**Kick-off: beginner's camera quadcopter drone**

An online-only brand wants a small four-rotor drone that carries its clip-on camera. Buyers are teenagers and adults who have never flown. Most returns in this class are craft crushed in the post, broken propellers and "won't fly", so it ships fully built, propellers on, and the customer does the simple repairs.

Targets:
- 100,000 a year. Retail is 60 dollars, so aim for 18 dollars ex works, battery included.
- Fits a carton space of 350 x 350 x 90 mm, propellers at any angle.
- At most 160 g ready to fly, without the camera.
- Payload 12 g. Full-throttle lift is at least 1.4 times the weight with camera.
- 7.4 V supply, 20 W in hover, and 0.11 h (6.6 minutes) of hover per charge without the camera.
- Survives a 1 m fall onto a hard floor, landing upright.
- If a propeller is blocked, all rotors stop within half a second.
- Battery and propellers are changed without tools.
- The pilot can tell front from back by its lights, and it holds height when the stick is released.
- Used indoors and in calm weather outdoors, 0 to 40 °C, on grass and dusty floors.

Fixed interfaces:
- Camera: four hooks on a 35 x 16 mm pattern, a three-pin plug of 1.25 mm pitch, and 30 mm of free height between belly and floor.
- Charger: XT30 main plug and three-pin JST XH balance plug.
- The brand's 2.4 GHz handset.

The maker is an injection moulder with a hand assembly line. Its toolroom allows at most one side slide per mould, and it has no plastic welding.

Bring a layout with the lift and power sums first. I would rather hear about a thin margin now than read it in customer reviews.

**Design reasoning**

**Lift on 20 watts**

The power limit settles more than anything else, so I start there. I budget 130 g for the craft and expect to end near 142. With the camera that is about 154 g, and 1.4 times that is 216 g of lift, or 54 g a rotor.

The cheapest drive is a small brushed motor with a propeller straight on its shaft. A coreless 8.5 x 20 mm motor gives 1.5 mN m at 40,000 rpm, which suits a propeller of about 47 mm. For a given lift, hover power goes roughly as one over the diameter. A 134 mm propeller needs about 10 W at the four shafts, so a 47 mm one needs 10 x 134/47 = 29 W. That is over the limit before any motor loss. Brushless motors could turn the big propeller directly, but each needs a three-phase driver, and 18 dollars won't carry four of them. So I gear the brushed motor down.

With a thrust coefficient of 0.126, a 134 mm propeller at 6,600 rpm lifts 0.126 x 1.2 x 110² x 0.134⁴ = 0.59 N. That is 60 g a rotor and 240 g in all. I estimate 8 mN m to turn it. At 6:1 the motor must give 8/6 = 1.33 mN m at 39,600 rpm, against 1.5 at 40,000. All friction has to fit in that 11%, which is why each shaft runs in two ball bearings and not in cheaper bushes.

In hover at 142 g the torque is 8 x 142/240 = 4.7 mN m at about 5,100 rpm, or 2.5 W a rotor. With gear and motor together 60% efficient, four take 17 W. Electronics and lights add about 2 W. A two-cell pack of 360 mAh holds 2.66 Wh, and 80% of that at 19 W lasts 0.11 h. Full throttle draws 4 x 1.4 = 5.6 A from a pack good for 25 x 0.36 = 9 A.

The rotor axes stand on a 184 mm square. The craft is then 184 + 134 = 318 mm across, and each disc passes about 2.5 mm outside the 121 mm saucer, so no rotor blows down on the saucer.

**Laying the motor down**

An upright motor with spur gears needs a pod more than 20 mm deep at the end of each arm, where it catches on grass and carton. Laid along the arm, the same motor fits a pod 12 mm deep. The drive must then turn a corner. I use a 10-tooth nylon pinion on a 60-tooth acetal crown gear, module 0.3. A straight pinion on a crown gear can shift along its axis without harm, and mine overhangs the 1.2 mm tooth face by 0.8 mm or more at each end. The tooth force is 8 mN m / 9.2 mm = 0.87 N. With a form factor of 0.3 the tooth sees about 8 MPa, against about 25 MPa for acetal in fatigue. The nylon pinion, weaker when damp, has still to be worked out.

The mesh must not depend on how two thin shells meet. One nylon carrier therefore holds both the motor and the shaft's bearings. It sits on two pins and a screwed post in the lower shell, and three screws tie the upper shell to it. Its motor sleeve needs a slide, the one that the toolroom allows.

The rotor shaft is stainless steel, headed with a hexagon that drives the gear, then tempered tough so that a crash bends it before it snaps. A flat drives the propeller. A nylon cap nut clamps propeller, bearing inner rings, spacer and gear against the shaft's head. The nut carries no drive torque, but whether finger tightness lasts as the nylon creeps is to be tested. Lift passes through the gear hub into the lower bearing, whose outer ring is pressed in. The upper ring floats by 0.1 mm, so the two bearings can't fight each other.

Nylon swells in damp air and its grip on the motor slackens. A rib in the lower shell stands under the motor's lead boss and stops the can from turning. The sleeve covers only 8 mm of the can. Slots above and below let the rotor's wash pass the rest.

**Two shells, or a hub with arms**

Four separate arms on a centre body would make a broken arm replaceable. They would also add four joints in bending and more hand work. Two ABS shells, each moulded with all four arms, need only screws and draw straight off their tools. Walls are about 1 mm. Lift loads an arm by 0.59 N x 70 mm = 41 N mm at the saucer, which is little; falls decide.

For the 1 m fall I assume that the legs give 20 mm, so the craft stops at 50 g on average: 0.154 x 9.81 x 50 = 76 N. The two skids are polypropylene loops, because they must flex and spring back. They hold the belly 45.8 mm off the floor and the door's hinge lugs 43.7 mm. Skids 10 mm shorter would still give the camera its 30 mm, but would leave only 35.8 - 30 = 5.8 mm under it for the legs to give in a fall.

**Getting the pack out**

The pack lies in the belly on a door with hinge pins at the front and a moulded spring catch at the rear. The door folds back 203 degrees and the pack drops into the hand. The board's XT30 socket hangs on a loop of lead, so the customer plugs the pack in outside the hull, where both halves can be seen and gripped. The pair then stows behind the pack. A tray above forms the bay's walls, carries the flight board, and leaves 1.8 mm over the pack for swelling, with a foam pad to keep it quiet.

The board carries the controller, radio, inertial sensor, barometer and four motor switches. The barometer holds height. A foam block in the gap under the deck keeps draughts off it, and a 3.5 mm belly hole lets in outside air. Each motor's current is read across a shunt, and the firmware cuts power to all four after 0.2 s of blockage. A slide switch in the belly cuts the controller's supply and so the drives.

Eight small light boards, three red at the nose and front arms and five blue elsewhere, show which way it points. Each arm carries a motor pair and a thinner light pair through a 5 mm notch between the screw wells, ending in keyed plugs on the board.

**Building and opening it**

The camera socket goes into the lower shell from below. The rest drops in from above: lenses, lights, switch, door, tray, board, then the four drives as finished units. The tray's fingers trap the door's pins, so the hinge needs no parts of its own. The upper shell arrives with dome and window lenses fitted, and 28 screws close the hull. The skids follow, because their legs stand under four of those screws. Propellers, caps and pack go on last.

**Against the brief**

- Carton space: met on the drawing, 318 x 318 x 89.3 mm. The 0.7 mm left in height is to be measured on moulded parts. It leaves no room for padding, so crushing in the post must be worked out with the carton.
- Mass: met on estimate, about 142 g against 160; to be weighed. It is 12 g over my own budget, and flight time pays for it.
- Payload and lift: 240/154 = 1.56 against 1.4 on paper; to be tested.
- Supply, hover power and time: 7.4 V met; 19 W and 0.11 h on paper, with almost no reserve; to be tested with the final skids, as stiffer ones may add mass that eats into it. With the camera it is 17 x (154/142)^1.5 + 2 = 21 W, over the 20 W. Unless the brand sets that limit without a camera, 7 g must go.
- 1 m fall: missed on paper with a full-height camera, and still to be tested with and without one. If the legs give 20 mm, a camera that fills its 30 mm hits the floor, as only 45.8 - 30 = 15.8 mm is free under it. Before release the skids must be stiff enough to stop the craft within 15 mm, which may cost some mass and raises the average load to 0.154 x 9.81 x 1000/15 = 101 N. That leaves 45.8 - 30 - 15 = 0.8 mm under the camera, to be checked at 40 °C too, where polypropylene is softest. The section of leg that does this has still to be worked out and tried, and the model doesn't have it.
- Blocked-rotor stop: missed on paper. Power goes after 0.2 s, but at about 2.4 kg mm² a rotor, air drag only slows the others to 5,100/(1 + 0.3 x 4,700/(2.4 x 534)) = 2,400 rpm by 0.5 s. The board must also brake the motors, which isn't drawn yet; to be tested.
- Battery change without tools: met. Propeller change: to be tested, as the cap is smooth and only 5 mm across; if fingers slip, it needs ribs.
- Camera hooks, plug and height: met, with 35 x 16 mm, 1.25 mm pitch and at least 43.7 mm. The camera bridges the door, so it comes off for a pack change.
- Charger plugs: met, XT30 and three-pin XH. Handset link and height hold: to be tested.
- Front and back lights: met.
- Temperature, grass and dust: to be tested; the pod vents are open and may need mesh.
- One slide per mould, no welding: met; carrier and skid take one each.
- Price: not costed, nor is the line planned for 100,000 a year; both must be done before release. Brushed motors, one drive used four times and straight-pull shells serve it. The 58 screws work against it.

Three weak spots remain. The motor has little torque to spare at full throttle. Both hands of propeller fit every shaft; pips under the clockwise blades and their pods show the match, but nothing prevents a mistake. That stays open: each hand needs its own bore and shaft, which the model lacks. The four motor plugs also fit each other's sockets. A swapped motor turns the right way but obeys the wrong channel, so the line must run each motor in turn before closing the hull.

design.py (build123d, millimetres) builds the pieces and their assembly, and ends with product, the parts list, where each made piece names the folder of its shop programs. Its other words: bodies: what moves as one, the first standing still; joins: how the copies of a body hold; joints: a tree, each at 0 in the pose drawn; after: joints that move first; holds_by: the pair that keeps a setting, or hand, or load; lifted: off the floor for this move; stops: copies that meet at the end of a range; couples: gears, screws, belts and cables; cables: drawn only; order: each copy with the way it comes from, and how far; show: about six seconds of the product at work; comes_out: pulls right out; limbs: a latch, tab or flap that bends as part of its piece; yearly: how many are made in a year; spec: the ratings, loads, sizes and flows of such a product; aside: pushed off its place meanwhile; drives: what moves each axis; tools: tool points with their payload; balances: it walks, flies, swims or balances. Part 1 of 2:

FILE: design.py
import math
from bisect import bisect
from functools import cache

from build123d import *


# ---- Airframe. The nose is at +y. Along an arm, s runs outward from the centre and t across.
ROTOR_PITCH = 184
ROTOR_S = ROTOR_PITCH / math.sqrt(2)
ARM_ANGLES = (45, 135, 225, 315)
WALL, DRAFT, PLAY = 1.0, 1.0, 0.1
RIM_R, RIM_Z = 60.4, 61.3
POD_SEAM_Z, SEAM_LEVEL_R, KEEL_Z = 55.8, 90, 49
# Half an arm's outline at the seam, from the valley between two arms to the pod's tip:
# s, t, lean of the upper side band, tuck of the lower shell down to its keel, share of that tuck that is straight
ARM_OUTLINE = [
    (33.2, 33.2, 0.72, 19, 0.9), (38.4, 28.2, 0.7, 20.5, 0.9), (43.4, 24, 0.65, 21, 0.92), (48.6, 20.5, 0.58, 19.4, 0.92),
    (54, 17.5, 0.5, 16.4, 0.9), (59.5, 15, 0.41, 13.5, 0.85), (65, 13.1, 0.3, 11.3, 0.78), (72, 11.4, 0.19, 9.4, 0.66),
    (80, 10.2, 0.13, 8.2, 0.54), (89, 9.4, 0.1, 7.5, 0.46), (98, 8.9, 0.1, 7, 0.42), (107, 8.6, 0.1, 6.7, 0.4),
    (114, 8.7, 0.1, 6.4, 0.34), (119, 9.5, 0.1, 6.1, 0.22), (124, 11, 0.12, 5.9, 0.1), (129, 12.3, 0.14, 5.8, 0.07),
    (134.3, 12.3, 0.14, 5.8, 0.07), (139, 10.1, 0.14, 5.8, 0.07), (142.8, 5.7, 0.14, 5.8, 0.07), (144.2, 0, 0.14, 5.8, 0.07)]
TUCK_POWER = 4.5
# The back of an arm: distance from the centre, height of the ridge, fall across it per mm squared
ARM_BACK = [(16, 79.6, 0), (30, 77.4, 0), (36, 76.1, 0), (46, 73.3, 0.001), (60, 69.1, 0.005), (75, 65, 0.012), (90, 62.5, 0.022),
            (102, 61.7, 0.029), (113, 61.4, 0.032), (123, 61.1, 0.024), (131, 60.7, 0.017), (138, 59.9, 0.015), (144, 58.6, 0.015), (150, 56.4, 0.015)]
SHOULDER_W = 1.8  # the blend of the back into the side band reaches so far onto each
SAUCER_TOP = [(RIM_R, 62.1), (51.2, 66), (30, 72.8)]
SAUCER_BOWL = [(RIM_R, 59.9), (45, 53.7), (27, 48)]
POD_S, LIP_R, LIP_DROP = 131.7, 11.2, 0.9  # the lip that locates the pod's halves
VENT_S, VENT_PITCH, VENT_T, VENT = 103.2, 5.3, 3.7, (2.6, 1.7)
MOTOR_VENT_S, MOTOR_VENT_T, MOTOR_VENT = 102, 6.3, (4, 1.4)
KEEL_VENT_S, KEEL_VENT_T, KEEL_VENT = 106, 1.9, (12, 1.6)  # the rotor's wash passes round the motor and leaves here
WINDOW_R, WINDOW_ANGLE, WINDOW = 51.2, 10.2, (12.8, 3.2)

# ---- Screws: size, length. Pilots are 0.8 of the size.
BODY_SCREW, ARM_SCREW, POD_SCREW = (1.7, 5), (1.4, 4), (1.2, 4)
BOSS_D = 3.6
ROOT_S, ROOT_T, ROOT_SEAT_Z, ROOT_WELL_D, ROOT_PILOT_L = 55, 7.3, 61, 3.8, 7
MID_S, MID_T, MID_SEAT_Z, MID_WELL_D = 93, 5.5, 54.6, 3.2  # screw wells at the middle of each arm
COMB_NOTCH, COMB_FLOOR_Z = 5, 54.5  # wire way between the screw wells

# ---- Dome
DOME_R, DOME_SEAT_Z, DOME_RIM_Z, DOME_CREASE, DOME_TOP_Z = 33.5, 76, 76.6, (25.2, 83.1), 89.3
DOME_STEP = 0.3
STUDS, STUD_AT, STUD_D, STUD_H = 8, (29.6, 80.1), 6.9, 1.25
STUD_SLOPE = math.atan2(DOME_CREASE[1] - DOME_RIM_Z, DOME_R - DOME_CREASE[0])
STUD_SINK, STUD_PEG_D, STUD_PEG_L = 0.9, 2, 3.7
DOME_SCREW_R, DECK_WINDOW_R, DECK_HUB_R, SPOKE_W, SPRUE_PAD = 22, 30, 6, 5, (4, 1.2)

# ---- Drive: a lying 8520 coreless motor turns a crown gear
MODULE, PINION_TEETH, CROWN_TEETH, PINION_SHIFT, PRESSURE_ANGLE, BACKLASH = 0.3, 10, 60, 0.3, 20, 0.1
CROWN_IN_R, CROWN_OUT_R, CROWN_WEB, CROWN_HUB_D = 8.6, 9.8, 0.9, 4.8
MOTOR_D, MOTOR_L, MOTOR_Z, MOTOR_FACE, MOTOR_SHAFT_D, MOTOR_SHAFT_L = 8.5, 20, 55.2, -11.6, 1, 4
LEAD_BOSS = (2, 5, 1.2)  # on the motor's end cap; it lies on a rib, which keeps the can from turning
PINION_L, PINION_GAP = 3, 0.8
SLEEVE_WALL, SLEEVE_L, SLEEVE_FRONT = 0.8, 8, 0.9
MOTOR_GRIP, BEARING_GRIP, PINION_GRIP, GEAR_GRIP, SPACER_GRIP = 0.08, 0.05, 0.01, 0.03, 0.03  # press fits, on the diameter; the pinion sits on a knurl
KNURL_RIDGES, KNURL_RISE = 10, 0.04  # on the motor's shaft
WINDING_D, WINDING_Z, UNIT_PLAY = 7.2, (-16.5, -1.5), 0.015
BEARING_BORE, BEARING_D, BEARING_W, BEARING_PART_D, BALL_D = 2, 5, 2.5, 3.3, 0.8
LOW_BEARING_Z, COLLAR_TOP_Z, TOWER_D = 55.4, 66.2, 7
COLLAR_D, COLLAR_BEVEL = 13, (1.6, 1.2)
PAD_U, PAD_D, PAD_TOP_Z = -12.8, 7.4, 61.1
LUG_R, LUG_D, LUG_TOP_Z, LUG_SEAT_Z = 8.1, 3, 58.6, 59.9
# The carrier stands on three posts of the lower shell: two ears on pins at the pod's neck, and one screwed down at its tip
EAR_T, NECK_EAR_AT, NECK_EAR_D, NECK_PIN_D, TIP_EAR_U, TIP_EAR, TIP_POST_D = 1.2, (-13.2, 6.5), 2.6, 1.2, 11.5, (2.5, 3.2), 2.5
# The shaft slides through both bearings, and the cap nut clamps gear, inner rings, spacer and propeller against its head.
# The lower outer ring is pressed in and takes the thrust; the upper one floats in its seat
SHAFT_D, SHAFT_HEAD, GEAR_Z, SHAFT_TOP_Z, SHAFT_CHAMFER = BEARING_BORE - 0.01, (3.2, 0.7), 51.5, 79.4, 0.3
SEAT_PLAY, END_FLOAT = 0.03, 0.1
SPACER_D, SPACER_LAND, SPACER_L = 3.2, 1.2, COLLAR_TOP_Z - LOW_BEARING_Z - 2 * BEARING_W  # its short land holds the shaft in until the nut is on
HEX_AF, HEX_L, HEX_DEPTH, FLAT_Y, FLAT_Z = 2.2, 2.9, 3.1, 0.7, 69  # a hexagon drives the shaft, and a flat the propeller
THREAD_D, THREAD_PITCH, THREAD_L, CAP_TAP_L, CAP_DRILL_L = 2, 0.4, 4.7, 4.8, 5.4  # M2 for the nylon cap nut, which takes none of the propeller's torque

# ---- Propeller
HUB_D, HUB_Z, HUB_TOP_Z = 6.5, 66.6, 75.3
HUB_BORE, HUB_FLAT_Z, HUB_MOUTH = 2.02, 70, (2.2, 74.5)  # a D bore, drilled open from above
PIP, PIP_R = (1.6, 0.3), 14  # pips under the clockwise blades and their pods tell where each propeller belongs
CAP_D, CAP_STEP_Z, CAP_TOP_Z = 4.9, 77.5, 82
# Blade: radius, y of the leading and the trailing edge, their heights, thickness
BLADE = [(2, 2.3, -2.2, 73.2, 70.9, 1.5), (10, 5.6, -2.1, 74.4, 70.8, 1.4), (19, 8.5, -2.2, 75.6, 70.5, 1.3), (28, 9.9, -3.3, 76.5, 70.3, 1.2),
         (38, 9.6, -4, 76.8, 71, 1.1), (48, 8.2, -3.9, 76.8, 72.8, 1.05), (58, 5.5, -3.2, 77, 74.8, 1), (67, 2.3, -2.3, 77.2, 76.2, 0.9)]
BLADE_EDGE, BLADE_NOSE, BLADE_CAMBER, BLADE_STEP = 0.7, 0.2, 0.04, 5  # edges thick enough to fill
ROOT_BLEND = (1.6, 6)  # the blade thickens by so much into the hub, from that radius
# Rotors in the order of the arms: name, hand (1 is anticlockwise from above), angle of the blades
ROTORS = [("front right", 1, -29.5), ("front left", -1, 24), ("rear left", 1, -38), ("rear right", -1, 36)]

# ---- Skids. Half a skid, from its head to the middle of its runner. Four corners (x, y, z) of each section:
# outboard on the loop's outside, outboard on its inside, inboard on its inside, inboard on its outside
SKID_TOP_Z = 48
SKID = [
    ((32.7, 38, SKID_TOP_Z), (35.3, 33.8, SKID_TOP_Z), (21.3, 34.4, SKID_TOP_Z), (21.3, 37.5, SKID_TOP_Z)),
    ((33.3, 38.6, 46.2), (36, 34.4, 46.2), (23, 35.1, 46.2), (23, 38, 46.2)),
    ((34.3, 39.7, 43), (37.1, 35.5, 43), (26.8, 36.2, 43), (26.8, 39.2, 43)),
    ((36.9, 42.5, 32), (39.8, 38.3, 32), (30.7, 39, 32), (30.6, 42, 32)),
    ((39.5, 45, 21), (42.2, 40.8, 21.5), (33.6, 41.6, 21.5), (33.4, 44.5, 21)),
    ((42, 46.9, 11), (44.2, 42, 13.8), (36.9, 43.2, 13), (36.8, 46.4, 11.4)),
    ((44.6, 46.6, 5.2), (46.4, 41.2, 11), (40.4, 42.8, 9), (40.4, 46, 6.2)),
    ((49.3, 42, 1.5), (48.8, 37.6, 9.4), (44.6, 39.5, 5.5), (44, 41.6, 2.2)),
    ((53.6, 34, 0), (50.9, 31.8, 8.6), (47.4, 32.8, 4.2), (46.6, 33.8, 0.4)),
    ((54.5, 25, 0.4), (51.7, 24.5, 8.4), (48.3, 24.7, 4.2), (47.5, 25, 0.9)),
    ((52.6, 16, 1.8), (50, 16, 9), (46.7, 16, 5.2), (46, 16, 2.3)),
    ((49.5, 8, 3.2), (47.1, 8, 10), (43.7, 8, 6.4), (43, 8, 3.7)),
    ((48, 0, 3.9), (45.8, 0, 10.6), (42.4, 0, 7), (41.6, 0, 4.4))]
SKID_EDGE, SKID_SECTIONS = 1.1, 61
SKID_PEG_AT, SKID_PEG_D, SKID_PEG_L = (30.5, 36), 3.2, 3
SKID_SCREW_AT, SKID_EAR_X, SKID_EAR_Y, SKID_EAR_T = (25.5, 32), (22.6, 33, 34.2), 29.6, 1.6  # the ear that is screwed on from below
SKID_SOCKET_X, SKID_SOCKET = 28.3, (14, 4.6)

BELLY_Z, BELLY, HATCH, HATCH_FRONT_Y = 45.8, (30.6, 58), (24.6, 56), 29.7
BELLY_VENT_X, BELLY_VENT_D = 19.5, 3.5  # lets outside air reach the barometer
DOOR_T, DOOR_GAP, DOOR_LIP, DOOR_OPEN = 1.4, 0.2, (1.2, 2.4), 203.5  # it folds right back, and lies against the bowl
HINGE_Y, HINGE_Z, KNUCKLE_R, KNUCKLE_W, PIVOT_D, PIVOT_L, PIVOT_PLAY = 28.2, BELLY_Z, 1.3, 1.6, 1.8, 2, 0.15
CATCH_W, CATCH_T, CATCH_ROOT_Y, CATCH_TOP, CATCH_LEDGE_Z, CATCH_BARB, CATCH_GRIP = 8, 1.6, -20.8, (-25.8, 59.5), 50.2, 0.7, 0.6
CATCH_SWING, CATCH_OVERTRAVEL, NAIL_NOTCH = 7.5, 0.3, 1.2
BATTERY, BATTERY_AT, BAY_FLOOR_Z = (20, 38, 15), (0, 6), BELLY_Z + DOOR_T
BATTERY_PAD, PACK_PLAY, PACK_DROP = (14, 10, 2.5), (0.4, 0.6, 1.8), 25  # foam over the pack holds it on the door and lets it swell; it drops out when the door opens
BAY_W, TRAY_Z, TRAY_W, TRAY_Y, TRAY_SCREWS = 23, BAY_FLOOR_Z + BATTERY[2] + PACK_PLAY[2], 36, (-20.6, 29.4), (43, 27)
GUIDE_PITCH, GUIDE_RAMP, STOP_X, STOP_RAMP = 24, (1.2, 2.4), (-2.6, 4.2), (1.8, 3)  # ribs that lead the pack in
XT30, XT30_AT, XT30_NOSE = (5.2, 10.2), (-3, -17.6, BAY_FLOOR_Z + 5.1), 5.5  # XT30U pair; it lies loose behind the pack, and comes out with it
XT30_GRIP_X, XT30_GRIP = (-5.8, 5.7), (3.6, 0.5)
XH, XH_PITCH, XH_AT = (7.5, 9.8, 5.7), 2.5, (-8.2, -19.9, BAY_FLOOR_Z + XT30[1])  # JST XH balance plug, which lies on the pair
SWITCH_AT, SWITCH, SWITCH_EARS, SWITCH_HOLE_D, SWITCH_KNOB, SWITCH_TRAVEL = (-24, 0, 53.8), (5.8, 11, 5.5), 15, 2.2, 3, 3  # SS-12F15
CAMERA_SLOTS, CAMERA_SLOT = (35, 16), (1.6, 5)  # four hooks of the optional camera clip in beside the hatch
# The camera's PicoBlade socket goes in from below against two lips, and its mouth is flush with the belly, so that the plug's flange seats on it
CAMERA_SOCKET_AT, CAMERA_LIP, CAMERA_SEAT_DRAFT = (24.4, 0, SAUCER_BOWL[-1][1]), 0.4, 3

# ---- Boards, plugs and lights
BOARD, BOARD_Z, BOARD_SCREWS, BOARD_HOLE_D = (35, 40, 1), TRAY_Z + WALL + 2.3, (29, 34), 2
MOTOR_SOCKET_AT, LIGHT_SOCKET_AT, SUPPLY_PAD_AT, SUPPLY_PITCH, ANTENNA_AT, BAROMETER_AT = (14.3, 10.9), (7.2, 17.2), (-15, -0.2), 4.6, (0, 18.2), (9, 0)
PH = dict(ways=2, pitch=2, size=(5.9, 4.5, 6), head=2, row=0.55, pin=(0.5, 3.4), hole=0.75, flipped=False)  # JST PH
PICO = dict(ways=4, pitch=1.25, size=(6.75, 3.2, 4.2), head=1.5, row=0.45, pin=(0.3, 2.3), hole=0.5, flipped=True)  # Molex PicoBlade; its pins count from the other end
PICO_2 = dict(PICO, ways=2, size=(4.25, 3.2, 4.2), at=(-15, 4.5))  # for the switch
PICO_3 = dict(PICO, ways=3, size=(5.5, 3.2, 4.2), at=(15, 4.15))  # for the camera's lead
TAIL_WINDOW = (3, 4.6)  # in the tray, under each motor socket
PLUG_GRIP = 0.04
FOAM, FOAM_R = (8, 8, 7.5), 1  # hangs from the deck; the barometer squeezes it by a quarter, and it closes onto the board all round
LIGHT_BOARD, LED_X, LIGHT_PADS_X, LIGHT_POST_D, LIGHT_PILOT_L = (22, 4.6, 0.8), 8.8, (2.2, 5.8), 2.8, 3.7
WINDOW_LIGHT_AT, WINDOW_FLANGE = (50.4, 62.3), (47.8, 54.6, 19)
ARM_LENS_S, ARM_LENS, ARM_LENS_FLANGE, ARM_LENS_SEAT_Z, ARM_LIGHT_Z = 76, (22, 3.6), (25, 6.2, 1.3), 50.8, 53.4
SUPPLY_WIRE_D, MOTOR_WIRE_D, LIGHT_WIRE_D = 1.4, 0.9, 0.6
MOTOR_LEAD_RISE, CROSSOVER = 3.6, 1.4  # above the plug; a clockwise motor's plus lead passes over its minus lead

UP = (Align.CENTER, Align.CENTER, Align.MIN)
CUT = Mode.SUBTRACT


# ---- Small tools
def rod(d, z0, z1, mode=Mode.ADD):
    """A plain cylinder between two heights."""
    with Locations((0, 0, min(z0, z1))):
        Cylinder(d / 2, abs(z1 - z0), align=UP, mode=mode)


def peg(d, tip, root, mode=Mode.ADD, draft=DRAFT):
    """A cylinder of diameter d at its tip, with draft toward its root."""
    radii = (d / 2, d / 2 + abs(root - tip) * math.tan(math.radians(draft)))
    with Locations((0, 0, min(tip, root))):
        Cone(*(radii if tip < root else radii[::-1]), abs(root - tip), align=UP, mode=mode)


def slab(length, width, z0, z1, mode=Mode.ADD):
    """A plain block between two heights."""
    with Locations((0, 0, min(z0, z1))):
        Box(length, width, abs(z1 - z0), align=UP, mode=mode)


def rib(length, width, tip, root, mode=Mode.ADD, draft=DRAFT / 2):
    """A block of that size at its tip, with draft toward its root."""
    more = 2 * abs(root - tip) * math.tan(math.radians(draft))
    ends = [Wire.make_rect(length + m, width + m, Plane.XY.offset(z)) for m, z in ((0, tip), (more, root))]
    add(Solid.make_loft(ends, ruled=True), mode=mode)


def ramp(thick, back, face, run, tip, root):
    """A guide rib that hangs from root to tip, and stands out along x from back to face; its end is cut back by the ramp run."""
    def section(z, x):
        more = (z - tip) * math.tan(math.radians(0.6))
        return Wire.make_polygon([(u, side * (thick / 2 + more), z) for u, side in ((back - more, -1), (x + more, -1), (x + more, 1), (back - more, 1))])
    add(Solid.make_loft([section(tip, face - run[0]), section(tip + run[1], face), section(root, face)], ruled=True))


def pilot(screw):
    return round(0.8 * screw[0] * 20) / 20


def clearance(screw):
    return screw[0] + 0.2


def arms():
    return PolarLocations(0, len(ARM_ANGLES), start_angle=ARM_ANGLES[0])


def both_sides(s, t):
    return Locations((s, t), (s, -t))


def between(rows, at):
    """The values at a place along the first column, on a smooth curve through the rows."""
    k = min(max(bisect([r[0] for r in rows], at) - 1, 0), len(rows) - 2)
    before, a, b, after = rows[max(k - 1, 0)], rows[k], rows[k + 1], rows[min(k + 2, len(rows) - 1)]
    h = b[0] - a[0]
    u = (at - a[0]) / h
    return [(1 + 2 * u) * (1 - u) ** 2 * p + u * u * (3 - 2 * u) * q + h * u * (1 - u) * ((1 - u) * (q - o) / (b[0] - before[0]) - u * (r - p) / (after[0] - a[0]))
            for o, p, q, r in zip(before[1:], a[1:], b[1:], after[1:])]


# ---- The airframe's skin
def seam_z(r):
    """Height of the seam between the shells: level round the saucer, falling along the arms."""
    return POD_SEAM_Z + (RIM_Z - POD_SEAM_Z) * min(max((SEAM_LEVEL_R - r) / (SEAM_LEVEL_R - RIM_R - 1), 0), 1) ** 2


def arm_contour(z, inset):
    """One arm's outline at height z, from valley to valley, drawn in from the seam by inset(row, depth below the seam)."""
    rows, half, run = ARM_OUTLINE, [], [0]
    for k, row in enumerate(rows):
        before = rows[k - 1][:2] if k else rows[1][1::-1]
        after = rows[k + 1][:2] if k + 1 < len(rows) else (rows[k - 1][0], -rows[k - 1][1])
        along = ((Vector(after) - Vector(row[:2])).normalized() + (Vector(row[:2]) - Vector(before)).normalized()).normalized()
        half.append(Vector(*row[:2], z) + Vector(along.Y, -along.X) * inset(row, seam_z(math.hypot(*row[:2])) - z))
        run.append(run[-1] + math.dist(row[:2], after))
    run.pop()
    points = half + [Vector(p.X, -p.Y, z) for p in half[-2::-1]]
    speed = (half[1] - half[0]).length / run[1]
    ends = [Vector(1, -1).normalized() * speed, Vector(-1, -1).normalized() * speed]
    return Edge.make_spline(points, ends, parameters=run + [2 * run[-1] - d for d in run[-2::-1]], scale=False)


def shoulder(arm, wall, count=65):
    """What is taken off the crease between an arm's back and its side band to round it. It runs out toward the valleys."""
    crease = max((e for e in arm.edges() if (e @ 0.5).Z > POD_SEAM_Z), key=lambda e: e.length)
    faces, sections = [f for f in arm.faces() if any(e.is_same(crease) for e in f.edges())], []
    for k in range(count):
        u = 2 * k / (count - 1) - 1
        corner = crease @ (0.5 + 0.26 * u + 0.2 * u ** 3)
        a, b = (f.normal_at(corner) for f in faces)
        out, radius, proud = (a + b).normalized(), SHOULDER_W / math.tan(math.radians(a.get_angle(b)) / 2) - wall / 2, 0.08 + 0.4 * u ** 24
        centre = corner - out * ((radius - proud) / out.dot(a))
        arc = Edge.make_three_point_arc(*(centre + way * radius for way in (a, out, b)))
        sections.append(Wire([arc, Edge.make_line(arc @ 1, corner + out), Edge.make_line(corner + out, arc @ 0)]))
    return Solid.make_loft(sections)


@cache
def cross_top(wall):
    """The upper body of the four arms: a leaning side band under a crowned back. With a wall, the room in it."""
    low, bands, backs = POD_SEAM_Z - 3 - wall, [], []
    for z in (low, DOME_SEAT_Z + 4):
        edge = arm_contour(z, lambda row, depth: wall * math.hypot(1, row[2]) - depth * row[2])
        bands.append(Wire([edge, Edge.make_line(edge @ 1, (0, 0, z)), Edge.make_line((0, 0, z), edge @ 0)]))
    for s in range(18, 150, 5):
        reach, fall = 15 + 26 * math.exp(-((s - 18) / 40) ** 2), between(ARM_BACK, s)[1]
        across = [reach * k / 4 for k in range(-4, 5)]
        edge = Edge.make_spline([(s, t, between(ARM_BACK, math.hypot(s, t))[0] - fall * t * t - 1.04 * wall) for t in across], parameters=list(range(9)))
        backs.append(Wire([edge, *Wire.make_polygon([edge @ 1, (s, reach, 40), (s, -reach, 40), edge @ 0], close=False).edges()]))
    arm = (Solid.make_loft(bands, ruled=True) & Solid.make_loft(backs)).solid()
    arm = (arm - shoulder(arm, wall)).solid()
    first, *others = (arm.rotate(Axis.Z, a, transform=True) for a in ARM_ANGLES)
    with BuildPart() as p:
        add(first.fuse(*others, glue=True))
        rod(2 * DECK_WINDOW_R - 2, low + 1, DOME_SEAT_Z + 2)
    return p.part


def tuck(row, depth, wall):
    """How far the lower shell lies inside the seam at a depth below it; with a wall, its inner face."""
    full = seam_z(math.hypot(*row[:2])) - KEEL_Z
    outer = lambda d: row[3] * (row[4] * d / full + (1 - row[4]) * max(d / full, 0) ** TUCK_POWER)
    at = depth
    for _ in range(12):
        slope = math.atan((outer(at + 0.01) - outer(at)) / 0.01)
        at = depth + wall * math.sin(slope)
    return outer(at) + wall * math.cos(slope)


@cache
def cross_bottom(wall):
    """The lower body of the four arms, lofted from the keel up. With a wall, the room in it."""
    levels = []
    for rise in (0, 0.35, 0.8, 1.4, 2.2, 3.3, 4.8, 6.6, 8.6, 10.8, 13):
        edge = arm_contour(KEEL_Z + wall + rise, lambda row, depth: tuck(row, depth, wall))
        levels.append(Wire([edge.rotate(Axis.Z, -a) for a in ARM_ANGLES]))
    return Solid.make_loft(levels)


@cache
def seam_side(side):
    """All that lies above (1) or below (-1) the seam."""
    knee, far = RIM_R + 1, 2 * ROTOR_S
    mid = (knee + SEAM_LEVEL_R) / 2
    with BuildPart() as p:
        with BuildSketch(Plane.XZ.rotated((0, 0, 10))):
            with BuildLine():
                Polyline((SEAM_LEVEL_R, POD_SEAM_Z), (far, POD_SEAM_Z), (far, RIM_Z + side * RIM_R), (0, RIM_Z + side * RIM_R), (0, RIM_Z), (knee, RIM_Z))
                ThreePointArc((knee, RIM_Z), (mid, seam_z(mid)), (SEAM_LEVEL_R, POD_SEAM_Z))
            make_face()
        revolve(axis=Axis.Z)
    return p.part


@cache
def saucer(side, wall):
    """The saucer's top (1) or bowl (-1), running on past the seam. With a wall, the room in it."""
    arc = [(r, z - side * 1.08 * wall) for r, z in (SAUCER_TOP if side > 0 else SAUCER_BOWL)]
    past = RIM_Z - side * (3 + 2 * abs(wall))
    with BuildPart() as p:
        with BuildSketch(Plane.XZ.rotated((0, 0, 45))):
            with BuildLine():
                ThreePointArc(*arc)
                Polyline(arc[2], (0, arc[2][1]), (0, past), (RIM_R + 0.15, past), arc[0])
            make_face()
            if wall > 0:
                with Locations((RIM_R - 1.3 * wall, RIM_Z)):
                    Rectangle(RIM_R, RIM_R, align=(Align.MIN, Align.CENTER), mode=CUT)
        revolve(axis=Axis.Z)
    return p.part


def window_slots(play):
    """The two slots of one saucer segment, seen from above."""
    with BuildSketch() as s:
        with PolarLocations(WINDOW_R, 2, start_angle=-WINDOW_ANGLE, angular_range=4 * WINDOW_ANGLE):
            SlotOverall(WINDOW[0] - 2 * play, WINDOW[1] - 2 * play, rotation=90)
    return s.sketch


# ---- Upper shell
@cache
def upper_skin():
    with BuildPart() as p:
        add(cross_top(0))
        add(saucer(1, 0))
        rod(2 * (DOME_R + 1.5 * PLAY), DOME_SEAT_Z, DOME_TOP_Z, CUT)  # seat of the dome
        peg(SPRUE_PAD[0], DOME_SEAT_Z + SPRUE_PAD[1], DOME_SEAT_Z - WALL / 2)  # sprue pad under the dome
        with arms(), Locations((ROTOR_S, 0)), PolarLocations(LUG_R, 3):
            peg(2.9, LUG_SEAT_Z, LUG_TOP_Z)  # seats of the pod screws
            peg(2.6, LUG_SEAT_Z, RIM_Z, CUT)
    return p.part


@cache
def upper_room():
    """The hollow of the upper shell and all below its seam, less the bosses, ribs and lips."""
    root_z, mid_z = ROOT_SEAT_Z + WALL, MID_SEAT_Z + WALL
    with BuildPart() as lip:
        with BuildSketch(Plane.XZ):
            Polygon((LIP_R - 0.9, POD_SEAM_Z - LIP_DROP), (LIP_R - 0.2, POD_SEAM_Z - LIP_DROP), (LIP_R, POD_SEAM_Z - LIP_DROP + 0.3), (LIP_R, POD_SEAM_Z + 0.2),
                    (LIP_R + 0.7, POD_SEAM_Z + 0.2), (LIP_R + 0.7, LUG_SEAT_Z), (LIP_R - 1, LUG_SEAT_Z), align=None)
        revolve(axis=Axis.Z, revolution_arc=20)
    with BuildPart() as p:
        add(cross_top(WALL))
        slab(2 * RIM_R, 2 * RIM_R, DOME_SEAT_Z - WALL, DOME_TOP_Z, CUT)  # deck under the dome
        add(saucer(1, WALL))
        add(seam_side(-1))
        with arms():
            with both_sides(ROOT_S, ROOT_T):
                peg(BOSS_D, root_z, DOME_SEAT_Z, CUT, DRAFT / 2)
            with Locations((ROOT_S, 0)):
                rib(0.9, 2 * RIM_R / 3, root_z + 3.5, DOME_SEAT_Z, CUT)
            with both_sides(ROOT_S, ROOT_T):
                peg(pilot(BODY_SCREW) - PLAY, root_z + ROOT_PILOT_L, root_z - 1, draft=0.6)
            with both_sides(MID_S, MID_T):
                peg(3.1, mid_z, root_z + 2, CUT, DRAFT / 2)
            with both_sides(MID_S, MID_T + 2.6):
                rib(0.9, 3.4, POD_SEAM_Z + 0.3, root_z + 2, CUT)
            with both_sides(MID_S, MID_T):
                rod(pilot(ARM_SCREW), mid_z - 1, mid_z + ARM_SCREW[1] + 0.3)
            with Locations((ROTOR_S, 0)), PolarLocations(LUG_R, 3):
                peg(LUG_D + 0.4, LUG_TOP_Z, root_z, CUT)
            with Locations((POD_S, 0)), PolarLocations(0, 4, start_angle=-85, angular_range=200):
                add(lip.part, mode=CUT)
    return p.part


@cache
def upper_openings():
    with BuildPart() as p:
        with arms():
            with Locations((ROTOR_S, 0)):
                peg(COLLAR_D + 3 * PLAY, LUG_TOP_Z - 1, RIM_Z + 2)
                with Locations((PAD_U, 0)):
                    peg(PAD_D + 3 * PLAY, LUG_TOP_Z, RIM_Z + 2)
                with PolarLocations(LUG_R, 3):
                    rod(clearance(POD_SCREW), LUG_TOP_Z - 0.5, RIM_Z + 2)
            with Locations((VENT_S, 0)), GridLocations(VENT_PITCH, 2 * VENT_T, 3, 2):
                rib(*VENT, LUG_TOP_Z + 0.5, RIM_Z + 2, draft=DRAFT)
        with BuildSketch(Plane.XY.offset(RIM_Z + 2)):
            with PolarLocations(0, 4):
                add(window_slots(0))
        extrude(amount=5)
        with BuildSketch(Plane.XY.offset(DOME_SEAT_Z - 1.5 * WALL)) as deck:
            Circle(DECK_WINDOW_R)
            Circle(DECK_HUB_R, mode=CUT)
            with PolarLocations(0, 2, angular_range=180):
                Rectangle(2 * DOME_R, SPOKE_W, mode=CUT)
            fillet(deck.vertices(), 1.5)
            with PolarLocations(DOME_SCREW_R, 4):
                Circle(clearance(BODY_SCREW) / 2)
        extrude(amount=2 * WALL)
    return p.part


def make_upper_shell():
    with BuildPart() as p:
        add(upper_skin())
        add(upper_room(), mode=CUT)
        add(upper_openings(), mode=CUT)
    return p.part


# ---- Lower shell
def skid_places(x, y=SKID_PEG_AT[1]):
    return GridLocations(2 * x, 2 * y, 2, 2)


def pivot_places():
    return Locations(*[(side * (HATCH[0] + PIVOT_L) / 2, HINGE_Y) for side in (1, -1)])


@cache
def lower_skin():
    with BuildPart() as p:
        add(cross_bottom(0))
        add(saucer(-1, 0))
        with BuildSketch(Plane.XY.offset(BELLY_Z)):
            RectangleRounded(*BELLY, 3)
        extrude(amount=5, taper=-DRAFT)  # rim of the battery hatch
        with skid_places(SKID_SOCKET_X):
            rib(*SKID_SOCKET, SKID_TOP_Z, POD_SEAM_Z, draft=DRAFT)
        with skid_places(*SKID_SCREW_AT):
            peg(BOSS_D + 0.4, SKID_TOP_Z, POD_SEAM_Z)
        with pivot_places():
            rib(PIVOT_L + 2.4 * WALL, PIVOT_D + 2.4 * WALL, HINGE_Z - PIVOT_D / 2 - PIVOT_PLAY - WALL, KEEL_Z + 2, draft=DRAFT)  # lugs of the door's hinge
        with PolarLocations(ROTOR_S, 2, start_angle=ARM_ANGLES[1]):
            peg(PIP[0], KEEL_Z - PIP[1], KEEL_Z + PIP[1], draft=20)
    return p.part


@cache
def lower_room():
    """The hollow of the lower shell and all above its seam, less the screw wells, posts and ribs."""
    floor_z, root_z, mid_z, socket_z = BELLY_Z + WALL, ROOT_SEAT_Z + WALL, MID_SEAT_Z + WALL, SKID_TOP_Z + SKID_PEG_L
    with BuildPart() as p:
        add(cross_bottom(WALL))
        add(saucer(-1, WALL))
        add(seam_side(1))
        rib(BELLY[0] - 2 * WALL, 2 * HINGE_Y - PIVOT_D, floor_z, POD_SEAM_Z, draft=DRAFT)
        with Locations((0, -HATCH[1] / 2 - 0.5)):
            rib(CATCH_W + 2, 2, CATCH_LEDGE_Z, BELLY_Z, CUT)  # ledge for the catch
        with pivot_places():
            rib(PIVOT_L + 2.2 * WALL, PIVOT_D + 2.2 * WALL, BAY_FLOOR_Z + 1, BELLY_Z, CUT)  # cradles of the door's pivots
        with Locations((0, HINGE_Y)):
            rib(HATCH[0] + 2 * PIVOT_L, PIVOT_D + 2 * PIVOT_PLAY, HINGE_Z - PIVOT_D / 2 - PIVOT_PLAY, POD_SEAM_Z)
        with Locations(CAMERA_SOCKET_AT[:2]):  # seat of the camera socket; its inboard side is open, to pass the plug on the socket's lead
            length, width, height = PICO_3["size"]
            with Locations((0.7 * WALL, 0)):
                rib(width + 0.8 * WALL, length + 2.2 * WALL, CAMERA_SOCKET_AT[2] + height + WALL, BELLY_Z, CUT)
            rib(width + PLAY, length - 2 * CAMERA_LIP, CAMERA_SOCKET_AT[2] + height, POD_SEAM_Z)
        with PolarLocations(WINDOW_LIGHT_AT[0], 4):
            peg(LIGHT_POST_D, WINDOW_LIGHT_AT[1] - LIGHT_BOARD[2], BELLY_Z, CUT)  # posts of the window lights
            rod(pilot(POD_SCREW), WINDOW_LIGHT_AT[1] - LIGHT_BOARD[2] - LIGHT_PILOT_L, WINDOW_LIGHT_AT[1])
        with GridLocations(*TRAY_SCREWS, 2, 2):
            peg(BOSS_D, TRAY_Z, BELLY_Z, CUT, DRAFT / 2)
            peg(pilot(BODY_SCREW), TRAY_Z - 9, TRAY_Z + 1, draft=0.2)
        with Locations(SWITCH_AT[:2]), GridLocations(1, SWITCH_EARS, 1, 2):
            peg(BOSS_D, SWITCH_AT[2], BELLY_Z, CUT)
            rod(pilot(BODY_SCREW), SWITCH_AT[2] - BODY_SCREW[1] + 0.1, TRAY_Z)
        with skid_places(SKID_SOCKET_X - 3.4):
            rib(4.4, SKID_SOCKET[1] - 2 * WALL, SKID_TOP_Z + WALL, POD_SEAM_Z, draft=DRAFT)
        with skid_places(SKID_PEG_AT[0]):
            peg(SKID_PEG_D + 2 * WALL, socket_z + 0.3 + WALL, BELLY_Z, CUT)
        with skid_places(*SKID_SCREW_AT):
            peg(BOSS_D, SKID_TOP_Z + BODY_SCREW[1], BELLY_Z, CUT)
        with arms():
            with Locations((ROOT_S, 0)):
                rib(0.9, 2 * ROOT_T, ROOT_SEAT_Z - 1, BELLY_Z, CUT)
                rib(3, COMB_NOTCH, COMB_FLOOR_Z, root_z, draft=DRAFT)
            with both_sides(ROOT_S, ROOT_T):
                peg(ROOT_WELL_D + 2 * WALL, root_z + 1, BELLY_Z, CUT, DRAFT / 2)
                peg(BOSS_D + 2 * PLAY, root_z, root_z + 2, draft=5)  # nest for the upper shell's boss
            with both_sides(MID_S, MID_T):
                peg(MID_WELL_D + 1.8, mid_z, BELLY_Z, CUT, DRAFT / 2)
            with Locations((ARM_LENS_S, 0)):
                slab(ARM_LENS_FLANGE[0] + 1, ARM_LENS_FLANGE[1] + 3, BELLY_Z, ARM_LENS_SEAT_Z, CUT)
            with Locations((ROTOR_S + MOTOR_FACE - MOTOR_L - PLAY - 0.45, 0)):
                rib(0.9, LEAD_BOSS[1] + 0.5, MOTOR_Z - LEAD_BOSS[0] / 2 - PLAY / 2, BELLY_Z, CUT)  # stop behind the motor, under its lead boss
            with both_sides(ROTOR_S + NECK_EAR_AT[0], NECK_EAR_AT[1] + 1.6):
                rib(NECK_PIN_D + 0.4, NECK_EAR_D + 3, MOTOR_Z, BELLY_Z, CUT)  # posts of the carrier, at the neck
            with both_sides(ROTOR_S + NECK_EAR_AT[0], NECK_EAR_AT[1]):
                rod(NECK_PIN_D, MOTOR_Z, MOTOR_Z + EAR_T, CUT)
                peg(NECK_PIN_D - 0.6, MOTOR_Z + EAR_T + 0.5, MOTOR_Z + EAR_T, CUT, 30)
            with Locations((ROTOR_S + TIP_EAR_U, 0)):
                peg(TIP_POST_D, MOTOR_Z, BELLY_Z, CUT, DRAFT / 2)  # and at the tip
                with Locations((TIP_POST_D / 2, 0)):
                    rib(TIP_POST_D, TIP_POST_D - 0.6, MOTOR_Z, BELLY_Z, CUT)
                rod(pilot(POD_SCREW), MOTOR_Z + EAR_T - POD_SCREW[1] - 0.6, POD_SEAM_Z)
    return p.part


@cache
def lower_openings():
    below = BELLY_Z - 3
    with BuildPart() as p:
        with Locations((0, (HATCH_FRONT_Y - HATCH[1] / 2) / 2)):
            slab(HATCH[0], HATCH_FRONT_Y + HATCH[1] / 2, below, CATCH_LEDGE_Z + 0.5)
        with Locations((0, HINGE_Y)):
            slab(HATCH[0], 2 * PIVOT_D + 2, below, KEEL_Z - 0.3)
        with Locations((0, -HATCH[1] / 2)):
            slab(CATCH_W, 4, below, BELLY_Z + NAIL_NOTCH)
        with Locations(SWITCH_AT[:2]):
            slab(SWITCH_KNOB + 0.6, SWITCH_KNOB + SWITCH_TRAVEL + 0.6, below, KEEL_Z + 1)
        with GridLocations(*CAMERA_SLOTS, 2, 2):
            slab(*CAMERA_SLOT, below, KEEL_Z + 1)
        with Locations(CAMERA_SOCKET_AT[:2]):
            length, width, height = PICO_3["size"]
            rib(width + PLAY, length + PLAY, CAMERA_SOCKET_AT[2] + height, below, draft=CAMERA_SEAT_DRAFT)
        with skid_places(SKID_PEG_AT[0]):
            peg(SKID_PEG_D + PLAY, SKID_TOP_Z + SKID_PEG_L + 0.3, below)
        with skid_places(*SKID_SCREW_AT):
            rod(pilot(BODY_SCREW), below, SKID_TOP_Z + BODY_SCREW[1] - WALL)
        with arms():
            for s, t, seat, well, screw in ((ROOT_S, ROOT_T, ROOT_SEAT_Z, ROOT_WELL_D, BODY_SCREW), (MID_S, MID_T, MID_SEAT_Z, MID_WELL_D, ARM_SCREW)):
                with both_sides(s, t):
                    peg(well, seat, below, draft=DRAFT / 2)
                    rod(clearance(screw), seat - 1, seat + 1.5 * WALL)
            with both_sides(MOTOR_VENT_S, MOTOR_VENT_T):
                rib(*MOTOR_VENT, MOTOR_Z - 0.3, below, draft=DRAFT)
            with both_sides(KEEL_VENT_S, KEEL_VENT_T):
                rib(*KEEL_VENT, KEEL_Z + 2 * WALL, below, draft=DRAFT)
        with BuildSketch(Plane.XY.offset(below)):
            with arms(), Locations((ARM_LENS_S, 0)):
                SlotOverall(*ARM_LENS)
        extrude(amount=ARM_LENS_SEAT_Z + 0.5 - below)
    return p.part


def make_lower_shell():
    with BuildPart() as p:
        add(lower_skin())
        add(lower_room(), mode=CUT)
        add(lower_openings(), mode=CUT)
        with Locations((BELLY_VENT_X, 0)):
            rod(BELLY_VENT_D, BELLY_Z, POD_SEAM_Z, CUT)
    return p.part


# ---- Dome, studs and lenses
@cache
def dome_body(wall):
    """The two tiers of the dome; with a wall, the room under them."""
    inward = lambda r, z, slope: (r - wall * math.sin(math.radians(slope)), z - wall * math.cos(math.radians(slope)))
    rim, crease, top = inward(DOME_R, DOME_RIM_Z, 70), inward(*DOME_CREASE, 28), (0, DOME_TOP_Z - wall)
    step = 0 if wall else DOME_STEP
    with BuildPart() as p:
        with BuildSketch(Plane.XZ.rotated((0, 0, 180 / STUDS))):
            with BuildLine():
                Polyline(top, (0, DOME_SEAT_Z - wall), (rim[0] - 0.3 * wall, DOME_SEAT_Z - wall), (rim[0] - 0.3 * wall, rim[1]))
                ThreePointArc((rim[0] - 0.3 * wall, rim[1]), inward(*STUD_AT, 39), (crease[0] + step, crease[1]))
                if step:
                    Polyline((crease[0] + step, crease[1]), crease, (crease[0] - step / 3, crease[1] + step))
                TangentArc(top, (crease[0] - step / 3, crease[1] + step), tangent=(1, 0))
            make_face()
        revolve(axis=Axis.Z)
    return p.part


def stud_plane(depth):
    """The plane that touches the dome at a stud, or lies so deep under it."""
    return Plane((STUD_AT[0], 0, STUD_AT[1]), z_dir=(math.sin(STUD_SLOPE), 0, math.cos(STUD_SLOPE))).offset(-depth)


def stud_column(more, depth):
    """A stud's outline, a little larger, drawn straight up from that depth."""
    with BuildPart() as p:
        with BuildSketch(Plane.XY.offset(DOME_SEAT_Z)):
            with Locations((STUD_AT[0], 0)):
                Ellipse(STUD_D / 2 * math.cos(STUD_SLOPE) + more, STUD_D / 2 + more)
        extrude(amount=DOME_TOP_Z - DOME_SEAT_Z)
        split(bisect_by=stud_plane(depth))
    return p.part


@cache
def dome_outside():
    with BuildPart() as p:
        add(dome_body(0))
        with PolarLocations(0, STUDS):
            add(stud_column(PLAY, STUD_SINK), mode=CUT)  # seats of the studs
    return p.part


@cache
def dome_room():
    with BuildPart() as p:
        add(dome_body(WALL))
        with PolarLocations(0, STUDS):
            add(stud_column(WALL, STUD_SINK + WALL), mode=CUT)
        with PolarLocations(DOME_SCREW_R, 4):
            peg(BOSS_D, DOME_SEAT_Z, DOME_TOP_Z, CUT)
            peg(pilot(BODY_SCREW) - PLAY, DOME_CREASE[1] - 0.3, DOME_SEAT_Z - WALL / 2, draft=0.6)
        with PolarLocations(STUD_AT[0], STUDS):
            rod(STUD_PEG_D, DOME_SEAT_Z - WALL / 2, DOME_CREASE[1])
    return p.part


def make_dome():
    with BuildPart() as p:
        add(dome_outside())
        add(dome_room(), mode=CUT)
    return p.part


def make_stud():
    radius = (STUD_D ** 2 / 4 + STUD_H ** 2) / (2 * STUD_H)
    with BuildPart() as p:
        with Locations(stud_plane(radius - STUD_H).location * Rot(90, 0, -90)):
            Sphere(radius)
        add(stud_column(0, STUD_SINK), mode=Mode.INTERSECT)
        with Locations((STUD_AT[0], 0)):
            rod(STUD_PEG_D - 2 * PLAY, STUD_AT[1] - STUD_PEG_L, STUD_AT[1])
    return p.part


def make_window_lens():
    inner, outer, angle = WINDOW_FLANGE
    with BuildPart() as panes:
        extrude(window_slots(PLAY), amount=DOME_SEAT_Z)
        add(saucer(1, -0.1), mode=Mode.INTERSECT)
    with BuildPart() as p:
        with BuildSketch(Plane.XZ.rotated((0, 0, -angle))):
            Polygon((inner, RIM_Z), (outer, RIM_Z), (outer, DOME_SEAT_Z), (inner, DOME_SEAT_Z), align=None)
        revolve(axis=Axis.Z, revolution_arc=2 * angle)
        add(saucer(1, WALL), mode=Mode.INTERSECT)
        add(panes.part)
        add(saucer(1, 2 * WALL), mode=CUT)
        slab(2 * RIM_R, 2 * RIM_R, 0, RIM_Z, CUT)
    return p.part


def make_arm_lens():
    with BuildPart() as p:
        with BuildSketch(Plane.XY.offset(KEEL_Z - 0.3)):
            SlotOverall(ARM_LENS[0] - 2 * PLAY, ARM_LENS[1] - 2 * PLAY)
        extrude(amount=ARM_LENS_SEAT_Z - KEEL_Z + 0.3)
        fillet(p.edges().group_by(Axis.Z)[0], 0.6)
        with BuildSketch(Plane.XY.offset(ARM_LENS_SEAT_Z)):
            SlotOverall(*ARM_LENS_FLANGE[:2])
        extrude(amount=ARM_LENS_FLANGE[2])
        peg(LIGHT_POST_D, ARM_LIGHT_Z, ARM_LENS_SEAT_Z + ARM_LENS_FLANGE[2])
        rod(pilot(POD_SCREW), ARM_LIGHT_Z - LIGHT_PILOT_L, ARM_LIGHT_Z, CUT)
    return p.part


# ---- Skid
def skid_corners(count=SKID_SECTIONS):
    """The skid's sections at even steps along its loop."""
    rows = SKID + [tuple((x, -y, z) for x, y, z in row) for row in SKID[-2::-1]]
    run = [0]
    for a, b in zip(rows, rows[1:]):
        run.append(run[-1] + sum(map(math.dist, a, b)))
    table = [(d, *(v for corner in row for v in corner)) for d, row in zip(run, rows)]
    steps = [between(table, run[-1] * k / (count - 1)) for k in range(count)]
    return [[Vector(*v[k:k + 3]) for k in (0, 3, 6, 9)] for v in steps]

def rounded_wire(corners, edge):
    edges = []
    for k, c in enumerate(corners):
        a, b = corners[k - 1], corners[(k + 1) % len(corners)]
        back, on = (a - c).normalized() * edge, (b - c).normalized() * edge
        edges += [Edge.make_bezier(c + back, c, c + on), Edge.make_line(c + on, b - on)]
    return Wire(edges)


@cache
def skid_loop():
    return Solid.make_loft([rounded_wire(c, SKID_EDGE) for c in skid_corners()])


def skid_ear(side):
    """The ear inside a skid's head. It is largest at the mould's parting."""
    def section(x):
        less = abs(x - SKID_EAR_X[1]) * math.tan(math.radians(0.6))
        edge, low = side * (SKID_EAR_Y + less), SKID_TOP_Z - SKID_EAR_T + less - 0.08
        return Wire.make_polygon([(x, edge, SKID_TOP_Z), (x, edge, low), (x, side * (SKID_PEG_AT[1] + 0.3), low), (x, side * (SKID_PEG_AT[1] + 0.3), SKID_TOP_Z)])
    return Solid.make_loft([section(x) for x in SKID_EAR_X], ruled=True)


@cache
def skid_blank():
    with BuildPart() as p:
        add(skid_loop())
        add([skid_ear(1), skid_ear(-1)])
    return p.part


def make_skid():
    with BuildPart() as p:
        add(skid_blank())
        with both_sides(*SKID_PEG_AT):
            peg(SKID_PEG_D - PLAY, SKID_TOP_Z + SKID_PEG_L, SKID_TOP_Z)
        with both_sides(*SKID_SCREW_AT):
            rod(clearance(BODY_SCREW), SKID_TOP_Z, SKID_TOP_Z - 2 * SKID_EAR_T, CUT)
    return p.part


# ---- Battery door and tray
def catch_outline():
    """The door's spring catch from the side (y, z): up from the door, over, and down past the barb to the finger tab."""
    (top_y, top_z), edge, t = CATCH_TOP, -HATCH[1] / 2 + DOOR_GAP, CATCH_T
    outside = [(CATCH_ROOT_Y, BELLY_Z), (CATCH_ROOT_Y - 0.3, top_z - 0.6), (CATCH_ROOT_Y - 0.9, top_z), (top_y + 0.6, top_z), (top_y, top_z - 0.6), (edge + 0.4, CATCH_LEDGE_Z + 2.4),
               (edge - DOOR_GAP - CATCH_BARB, CATCH_LEDGE_Z + 0.5), (edge - DOOR_GAP - CATCH_BARB, CATCH_LEDGE_Z)]
    inside = [(edge, CATCH_LEDGE_Z), (edge + 0.1, BELLY_Z - CATCH_GRIP), (edge + 0.1 + t, BELLY_Z - CATCH_GRIP), (edge + 0.2 + t, CATCH_LEDGE_Z), (edge + 0.4 + t, CATCH_LEDGE_Z + 2.2),
              (top_y + t, top_z - t), (CATCH_ROOT_Y - 0.3 - t, top_z - t), (CATCH_ROOT_Y - 0.1 - t, BELLY_Z)]
    return outside, inside


def catch_body(outline):
    with BuildPart() as p:
        with BuildSketch(Plane.YZ):
            Polygon(*outline, align=None)
        extrude(amount=CATCH_W, both=True)
        rib(CATCH_W - 0.3, 2 * HATCH[1], TRAY_Z, BELLY_Z - 3, Mode.INTERSECT, 0.6)
    return p.part


def make_battery_door():
    width, rear = HATCH[0] - 2 * DOOR_GAP, -HATCH[1] / 2 + DOOR_GAP
    outside, inside = catch_outline()
    along_x = dict(rotation=(0, 90, 0))
    with BuildPart() as p:
        with Locations((0, (HINGE_Y + rear) / 2)):
            slab(width, HINGE_Y - rear, BELLY_Z, BAY_FLOOR_Z)
        with Locations((0, HINGE_Y, HINGE_Z)):
            slab(width, DOOR_LIP[0], 0, DOOR_LIP[1])  # closes the gap to the bowl
            with GridLocations(width - KNUCKLE_W, 1, 2, 1):
                Cylinder(KNUCKLE_R, KNUCKLE_W, **along_x)
            with GridLocations(width + PIVOT_L, 1, 2, 1):
                Cylinder(PIVOT_D / 2, PIVOT_L, **along_x)
        with Locations((0, rear)):
            slab(CATCH_W + 2, 2 * (inside[-1][0] - rear), BELLY_Z - 1, CATCH_LEDGE_Z, CUT)
        add(catch_body(outside + inside))
    return p.part


def make_battery_tray():
    top, wall_x, plug_top = TRAY_Z + WALL, (BAY_W + WALL) / 2, XH_AT[2] + 3 * PLAY
    front_y, rear_y = (BATTERY_AT[1] + side * (BATTERY[1] / 2 + PACK_PLAY[1]) for side in (1, -1))
    with BuildPart() as p:
        with BuildSketch(Plane.XY.offset(TRAY_Z)):
            with Locations((0, sum(TRAY_Y) / 2)):
                RectangleRounded(TRAY_W, TRAY_Y[1] - TRAY_Y[0], 2.5)
            with GridLocations(1, TRAY_SCREWS[1], 1, 2):
                SlotCenterToCenter(TRAY_SCREWS[0], 5)
            with GridLocations(*TRAY_SCREWS, 2, 2):
                Circle(clearance(BODY_SCREW) / 2, mode=CUT)
            with GridLocations(1, 23, 1, 2), Locations(BATTERY_AT):
                RectangleRounded(16, 11, 3, mode=CUT)  # cooling windows over the battery
            with GridLocations(2 * (MOTOR_SOCKET_AT[0] + PH["row"]), 2 * MOTOR_SOCKET_AT[1], 2, 2):
                RectangleRounded(*TAIL_WINDOW, 1, mode=CUT)
        extrude(amount=WALL)
        with GridLocations(2 * wall_x, 1, 2, 1), Locations((0, (front_y + rear_y) / 2 + 0.2)):
            rib(WALL, front_y - rear_y + 0.4, BAY_FLOOR_Z + CATCH_OVERTRAVEL, TRAY_Z)
        with Locations(Pos(0, front_y) * Rot(0, 0, -90)):
            ramp(HATCH[0] + PIVOT_L + WALL, -WALL, -0.1, (0.5, 1), KEEL_Z + 0.5, TRAY_Z)  # front wall
        with Locations(*[Pos(x, rear_y) * Rot(0, 0, 90) for x in STOP_X]):
            ramp(WALL, -STOP_RAMP[0] - 0.6, 0, STOP_RAMP, plug_top, TRAY_Z)  # rear stops
        with Locations(BATTERY_AT), GridLocations(1, GUIDE_PITCH, 1, 2), PolarLocations(0, 2):
            ramp(WALL, -wall_x, -BATTERY[0] / 2 - PACK_PLAY[0] - PLAY, GUIDE_RAMP, BAY_FLOOR_Z + 1, TRAY_Z)  # side guides
        with pivot_places():
            rib(PIVOT_L - 0.6, PIVOT_D - 0.2, HINGE_Z + PIVOT_D / 2 + PIVOT_PLAY, TRAY_Z)  # fingers over the pivots
            with Locations((0, (front_y + WALL / 2 - HINGE_Y) / 2)):
                rib(WALL - 0.1, HINGE_Y - front_y - WALL / 2, CATCH_LEDGE_Z + 1, TRAY_Z)
        with GridLocations(*BOARD_SCREWS, 2, 2):
            peg(BOSS_D, BOARD_Z, top)
            peg(BOSS_D + 0.6, BOARD_Z - BODY_SCREW[1] + 0.5, TRAY_Z)
            rod(pilot(BODY_SCREW), BOARD_Z, BOARD_Z - BODY_SCREW[1], CUT)
    return p.part


# ---- Drive
def make_carrier():
    plate_z, sleeve_r, front = LUG_TOP_Z - WALL, MOTOR_D / 2 + SLEEVE_WALL, MOTOR_FACE + SLEEVE_FRONT
    seat_r, float_r, shoulder_r, collar_r = (BEARING_D - BEARING_GRIP) / 2, (BEARING_D + SEAT_PLAY) / 2, BEARING_D / 2 - 0.5, COLLAR_D / 2
    float_z, lug_u = COLLAR_TOP_Z - BEARING_W - END_FLOAT, LUG_R + POD_SCREW[0] / 2 + 0.3
    with BuildPart() as p:
        with BuildSketch(Plane.XY.offset(plate_z)):
            Circle(collar_r + 0.1)
            with PolarLocations(LUG_R / 2, 3):
                SlotCenterToCenter(LUG_R, LUG_D)
            with Locations((MOTOR_FACE / 2, 0)):
                Rectangle(-MOTOR_FACE, PAD_D + 0.6)
            Circle(collar_r - WALL, mode=CUT)
        extrude(amount=WALL)
        with BuildSketch(Plane.XZ.rotated((0, 0, 30))):  # collar, and in it the tower with a bearing seat at each end
            Polygon((collar_r - WALL, plate_z), (collar_r + 0.05, plate_z), (collar_r - 0.05, COLLAR_TOP_Z - COLLAR_BEVEL[1]), (collar_r - COLLAR_BEVEL[0], COLLAR_TOP_Z),
                    (float_r + 0.25, COLLAR_TOP_Z), (float_r, COLLAR_TOP_Z - 0.3), (float_r, float_z), (shoulder_r - 0.05, float_z),
                    (shoulder_r + 0.05, LOW_BEARING_Z + BEARING_W), (seat_r, LOW_BEARING_Z + BEARING_W), (seat_r, LOW_BEARING_Z + 0.3), (seat_r + 0.25, LOW_BEARING_Z),
                    (TOWER_D / 2, LOW_BEARING_Z), (TOWER_D / 2 + 0.15, COLLAR_TOP_Z - 1.5), (collar_r - WALL - 0.15, COLLAR_TOP_Z - 1.7), align=None)
        revolve(axis=Axis.Z)
        with PolarLocations(LUG_R, 3):
            peg(LUG_D - 0.2, LUG_SEAT_Z - POD_SCREW[1] - 0.3, plate_z)
            rod(pilot(POD_SCREW), LOW_BEARING_Z, LUG_SEAT_Z, CUT)
        with Locations((PAD_U, 0)):
            peg(PAD_D, PAD_TOP_Z, plate_z + 0.5)
        with BuildSketch(Plane.XY.offset(MOTOR_Z)):  # ears
            with Locations((NECK_EAR_AT[0], 0)):
                SlotCenterToCenter(2 * NECK_EAR_AT[1], NECK_EAR_D, rotation=90)
            with both_sides(*NECK_EAR_AT):
                Circle((NECK_PIN_D + PLAY) / 2, mode=CUT)
            with Locations((lug_u, 0)):
                RectangleRounded(TIP_EAR_U + TIP_EAR[0] / 2 - lug_u, TIP_EAR[1], 0.8, align=(Align.MIN, Align.CENTER))
            with Locations((TIP_EAR_U, 0)):
                Circle(clearance(POD_SCREW) / 2, mode=CUT)
        extrude(amount=EAR_T)
        with Locations((lug_u + 0.5, 0)):
            slab(1.3, LUG_D - 0.6, MOTOR_Z, plate_z + 0.4)  # web from the outer lug down to its ear
        with BuildSketch(Plane.YZ.offset(front)):
            with Locations((0, MOTOR_Z)):
                Circle(sleeve_r)
        extrude(amount=-SLEEVE_L - SLEEVE_FRONT)
        with both_sides((front - collar_r + 2) / 2 - 0.2, PAD_D / 2 - 0.3):
            rib(-front - collar_r + 1, 0.9, MOTOR_Z + 0.2, plate_z)  # gussets beside the pinion
        with Locations(Pos(MOTOR_FACE, 0, MOTOR_Z) * Rot(0, -90, 0)):
            rod(MOTOR_D - MOTOR_GRIP, 0, MOTOR_L, CUT)
            peg(MOTOR_D - MOTOR_GRIP, SLEEVE_L - 0.5, SLEEVE_L, CUT, 25)
            rod(MODULE * (PINION_TEETH + 4), -SLEEVE_FRONT, 0, CUT)
    return p.part


def involute(angle):
    return math.tan(angle) - angle


def pinion_half_tooth(r):
    """Half the angle that a pinion tooth takes up at radius r, and the pressure angle there."""
    alpha = math.radians(PRESSURE_ANGLE)
    there = math.acos(min(MODULE * PINION_TEETH / 2 * math.cos(alpha) / r, 1))
    return (math.pi / 2 + 2 * PINION_SHIFT * math.tan(alpha)) / PINION_TEETH + involute(alpha) - involute(there), there


def make_pinion():
    pitch_r = MODULE * PINION_TEETH / 2
    root_r, base_r, tip_r = pitch_r + MODULE * (PINION_SHIFT - 1.25), pitch_r * math.cos(math.radians(PRESSURE_ANGLE)), pitch_r + MODULE * (PINION_SHIFT + 1)
    flank = lambda r, side: (r * math.cos(pinion_half_tooth(r)[0]), side * r * math.sin(pinion_half_tooth(r)[0]))
    with BuildSketch() as tooth:
        with BuildLine():
            for side in (1, -1):
                ThreePointArc(*(flank(r, side) for r in (base_r, (base_r + tip_r) / 2, tip_r)))
            Line(flank(tip_r, 1), flank(tip_r, -1))
            Polyline(flank(base_r, 1), flank(root_r - 0.1, 1), flank(root_r - 0.1, -1), flank(base_r, -1))
        make_face()
    with BuildPart() as p:
        with BuildSketch():
            Circle(root_r)
            with PolarLocations(0, PINION_TEETH):
                add(tooth.sketch)
            Circle((MOTOR_SHAFT_D - PINION_GRIP) / 2, mode=CUT)
        extrude(amount=PINION_L)
    return p.part


CROWN_ROOT_Z = MOTOR_Z - MODULE * (PINION_TEETH / 2 + PINION_SHIFT + 1.45)
CROWN_TIP_Z = CROWN_ROOT_Z + 2.3 * MODULE


def crown_tooth_section(r):
    """At each radius a crown tooth is the rack that rolls on the pinion there."""
    rolling_r = r * PINION_TEETH / CROWN_TEETH
    half_pinion, alpha = pinion_half_tooth(rolling_r)
    half = lambda z: math.pi * r / CROWN_TEETH - rolling_r * half_pinion - BACKLASH / 2 - (z - MOTOR_Z + rolling_r) * math.tan(alpha)
    return Wire.make_polygon([(r, side * half(z), z) for side, z in ((1, CROWN_ROOT_Z), (1, CROWN_TIP_Z), (-1, CROWN_TIP_Z), (-1, CROWN_ROOT_Z))])


def make_crown_gear():
    tooth = Solid.make_loft([crown_tooth_section(r) for r in (CROWN_IN_R, CROWN_OUT_R)], ruled=True)
    with BuildPart() as p:
        with BuildSketch(Plane.XY.offset(CROWN_ROOT_Z)):
            Circle(CROWN_OUT_R + 0.1)
            with PolarLocations((CROWN_IN_R + CROWN_HUB_D / 2) / 2, 6):
                Circle(1.7, mode=CUT)
        extrude(amount=-CROWN_WEB)
        with PolarLocations(0, CROWN_TEETH, start_angle=180 / CROWN_TEETH):
            add(tooth)
        peg(CROWN_HUB_D, LOW_BEARING_Z - 0.5, CROWN_ROOT_Z)
        peg(CROWN_HUB_D, GEAR_Z, CROWN_ROOT_Z - CROWN_WEB)
        rod(BEARING_PART_D - 0.2, LOW_BEARING_Z - 0.5, LOW_BEARING_Z)  # bears on the inner ring only
        rod(SHAFT_D - GEAR_GRIP, GEAR_Z, LOW_BEARING_Z, CUT)  # a short land centres it on the ground shaft
        with BuildSketch(Plane.XY.offset(GEAR_Z)):
            RegularPolygon((HEX_AF - GEAR_GRIP) / 2, 6, major_radius=False)
        extrude(amount=HEX_DEPTH, mode=CUT)
        peg(HEX_AF - PLAY, GEAR_Z + 0.3, GEAR_Z, CUT, 45)
    return p.part
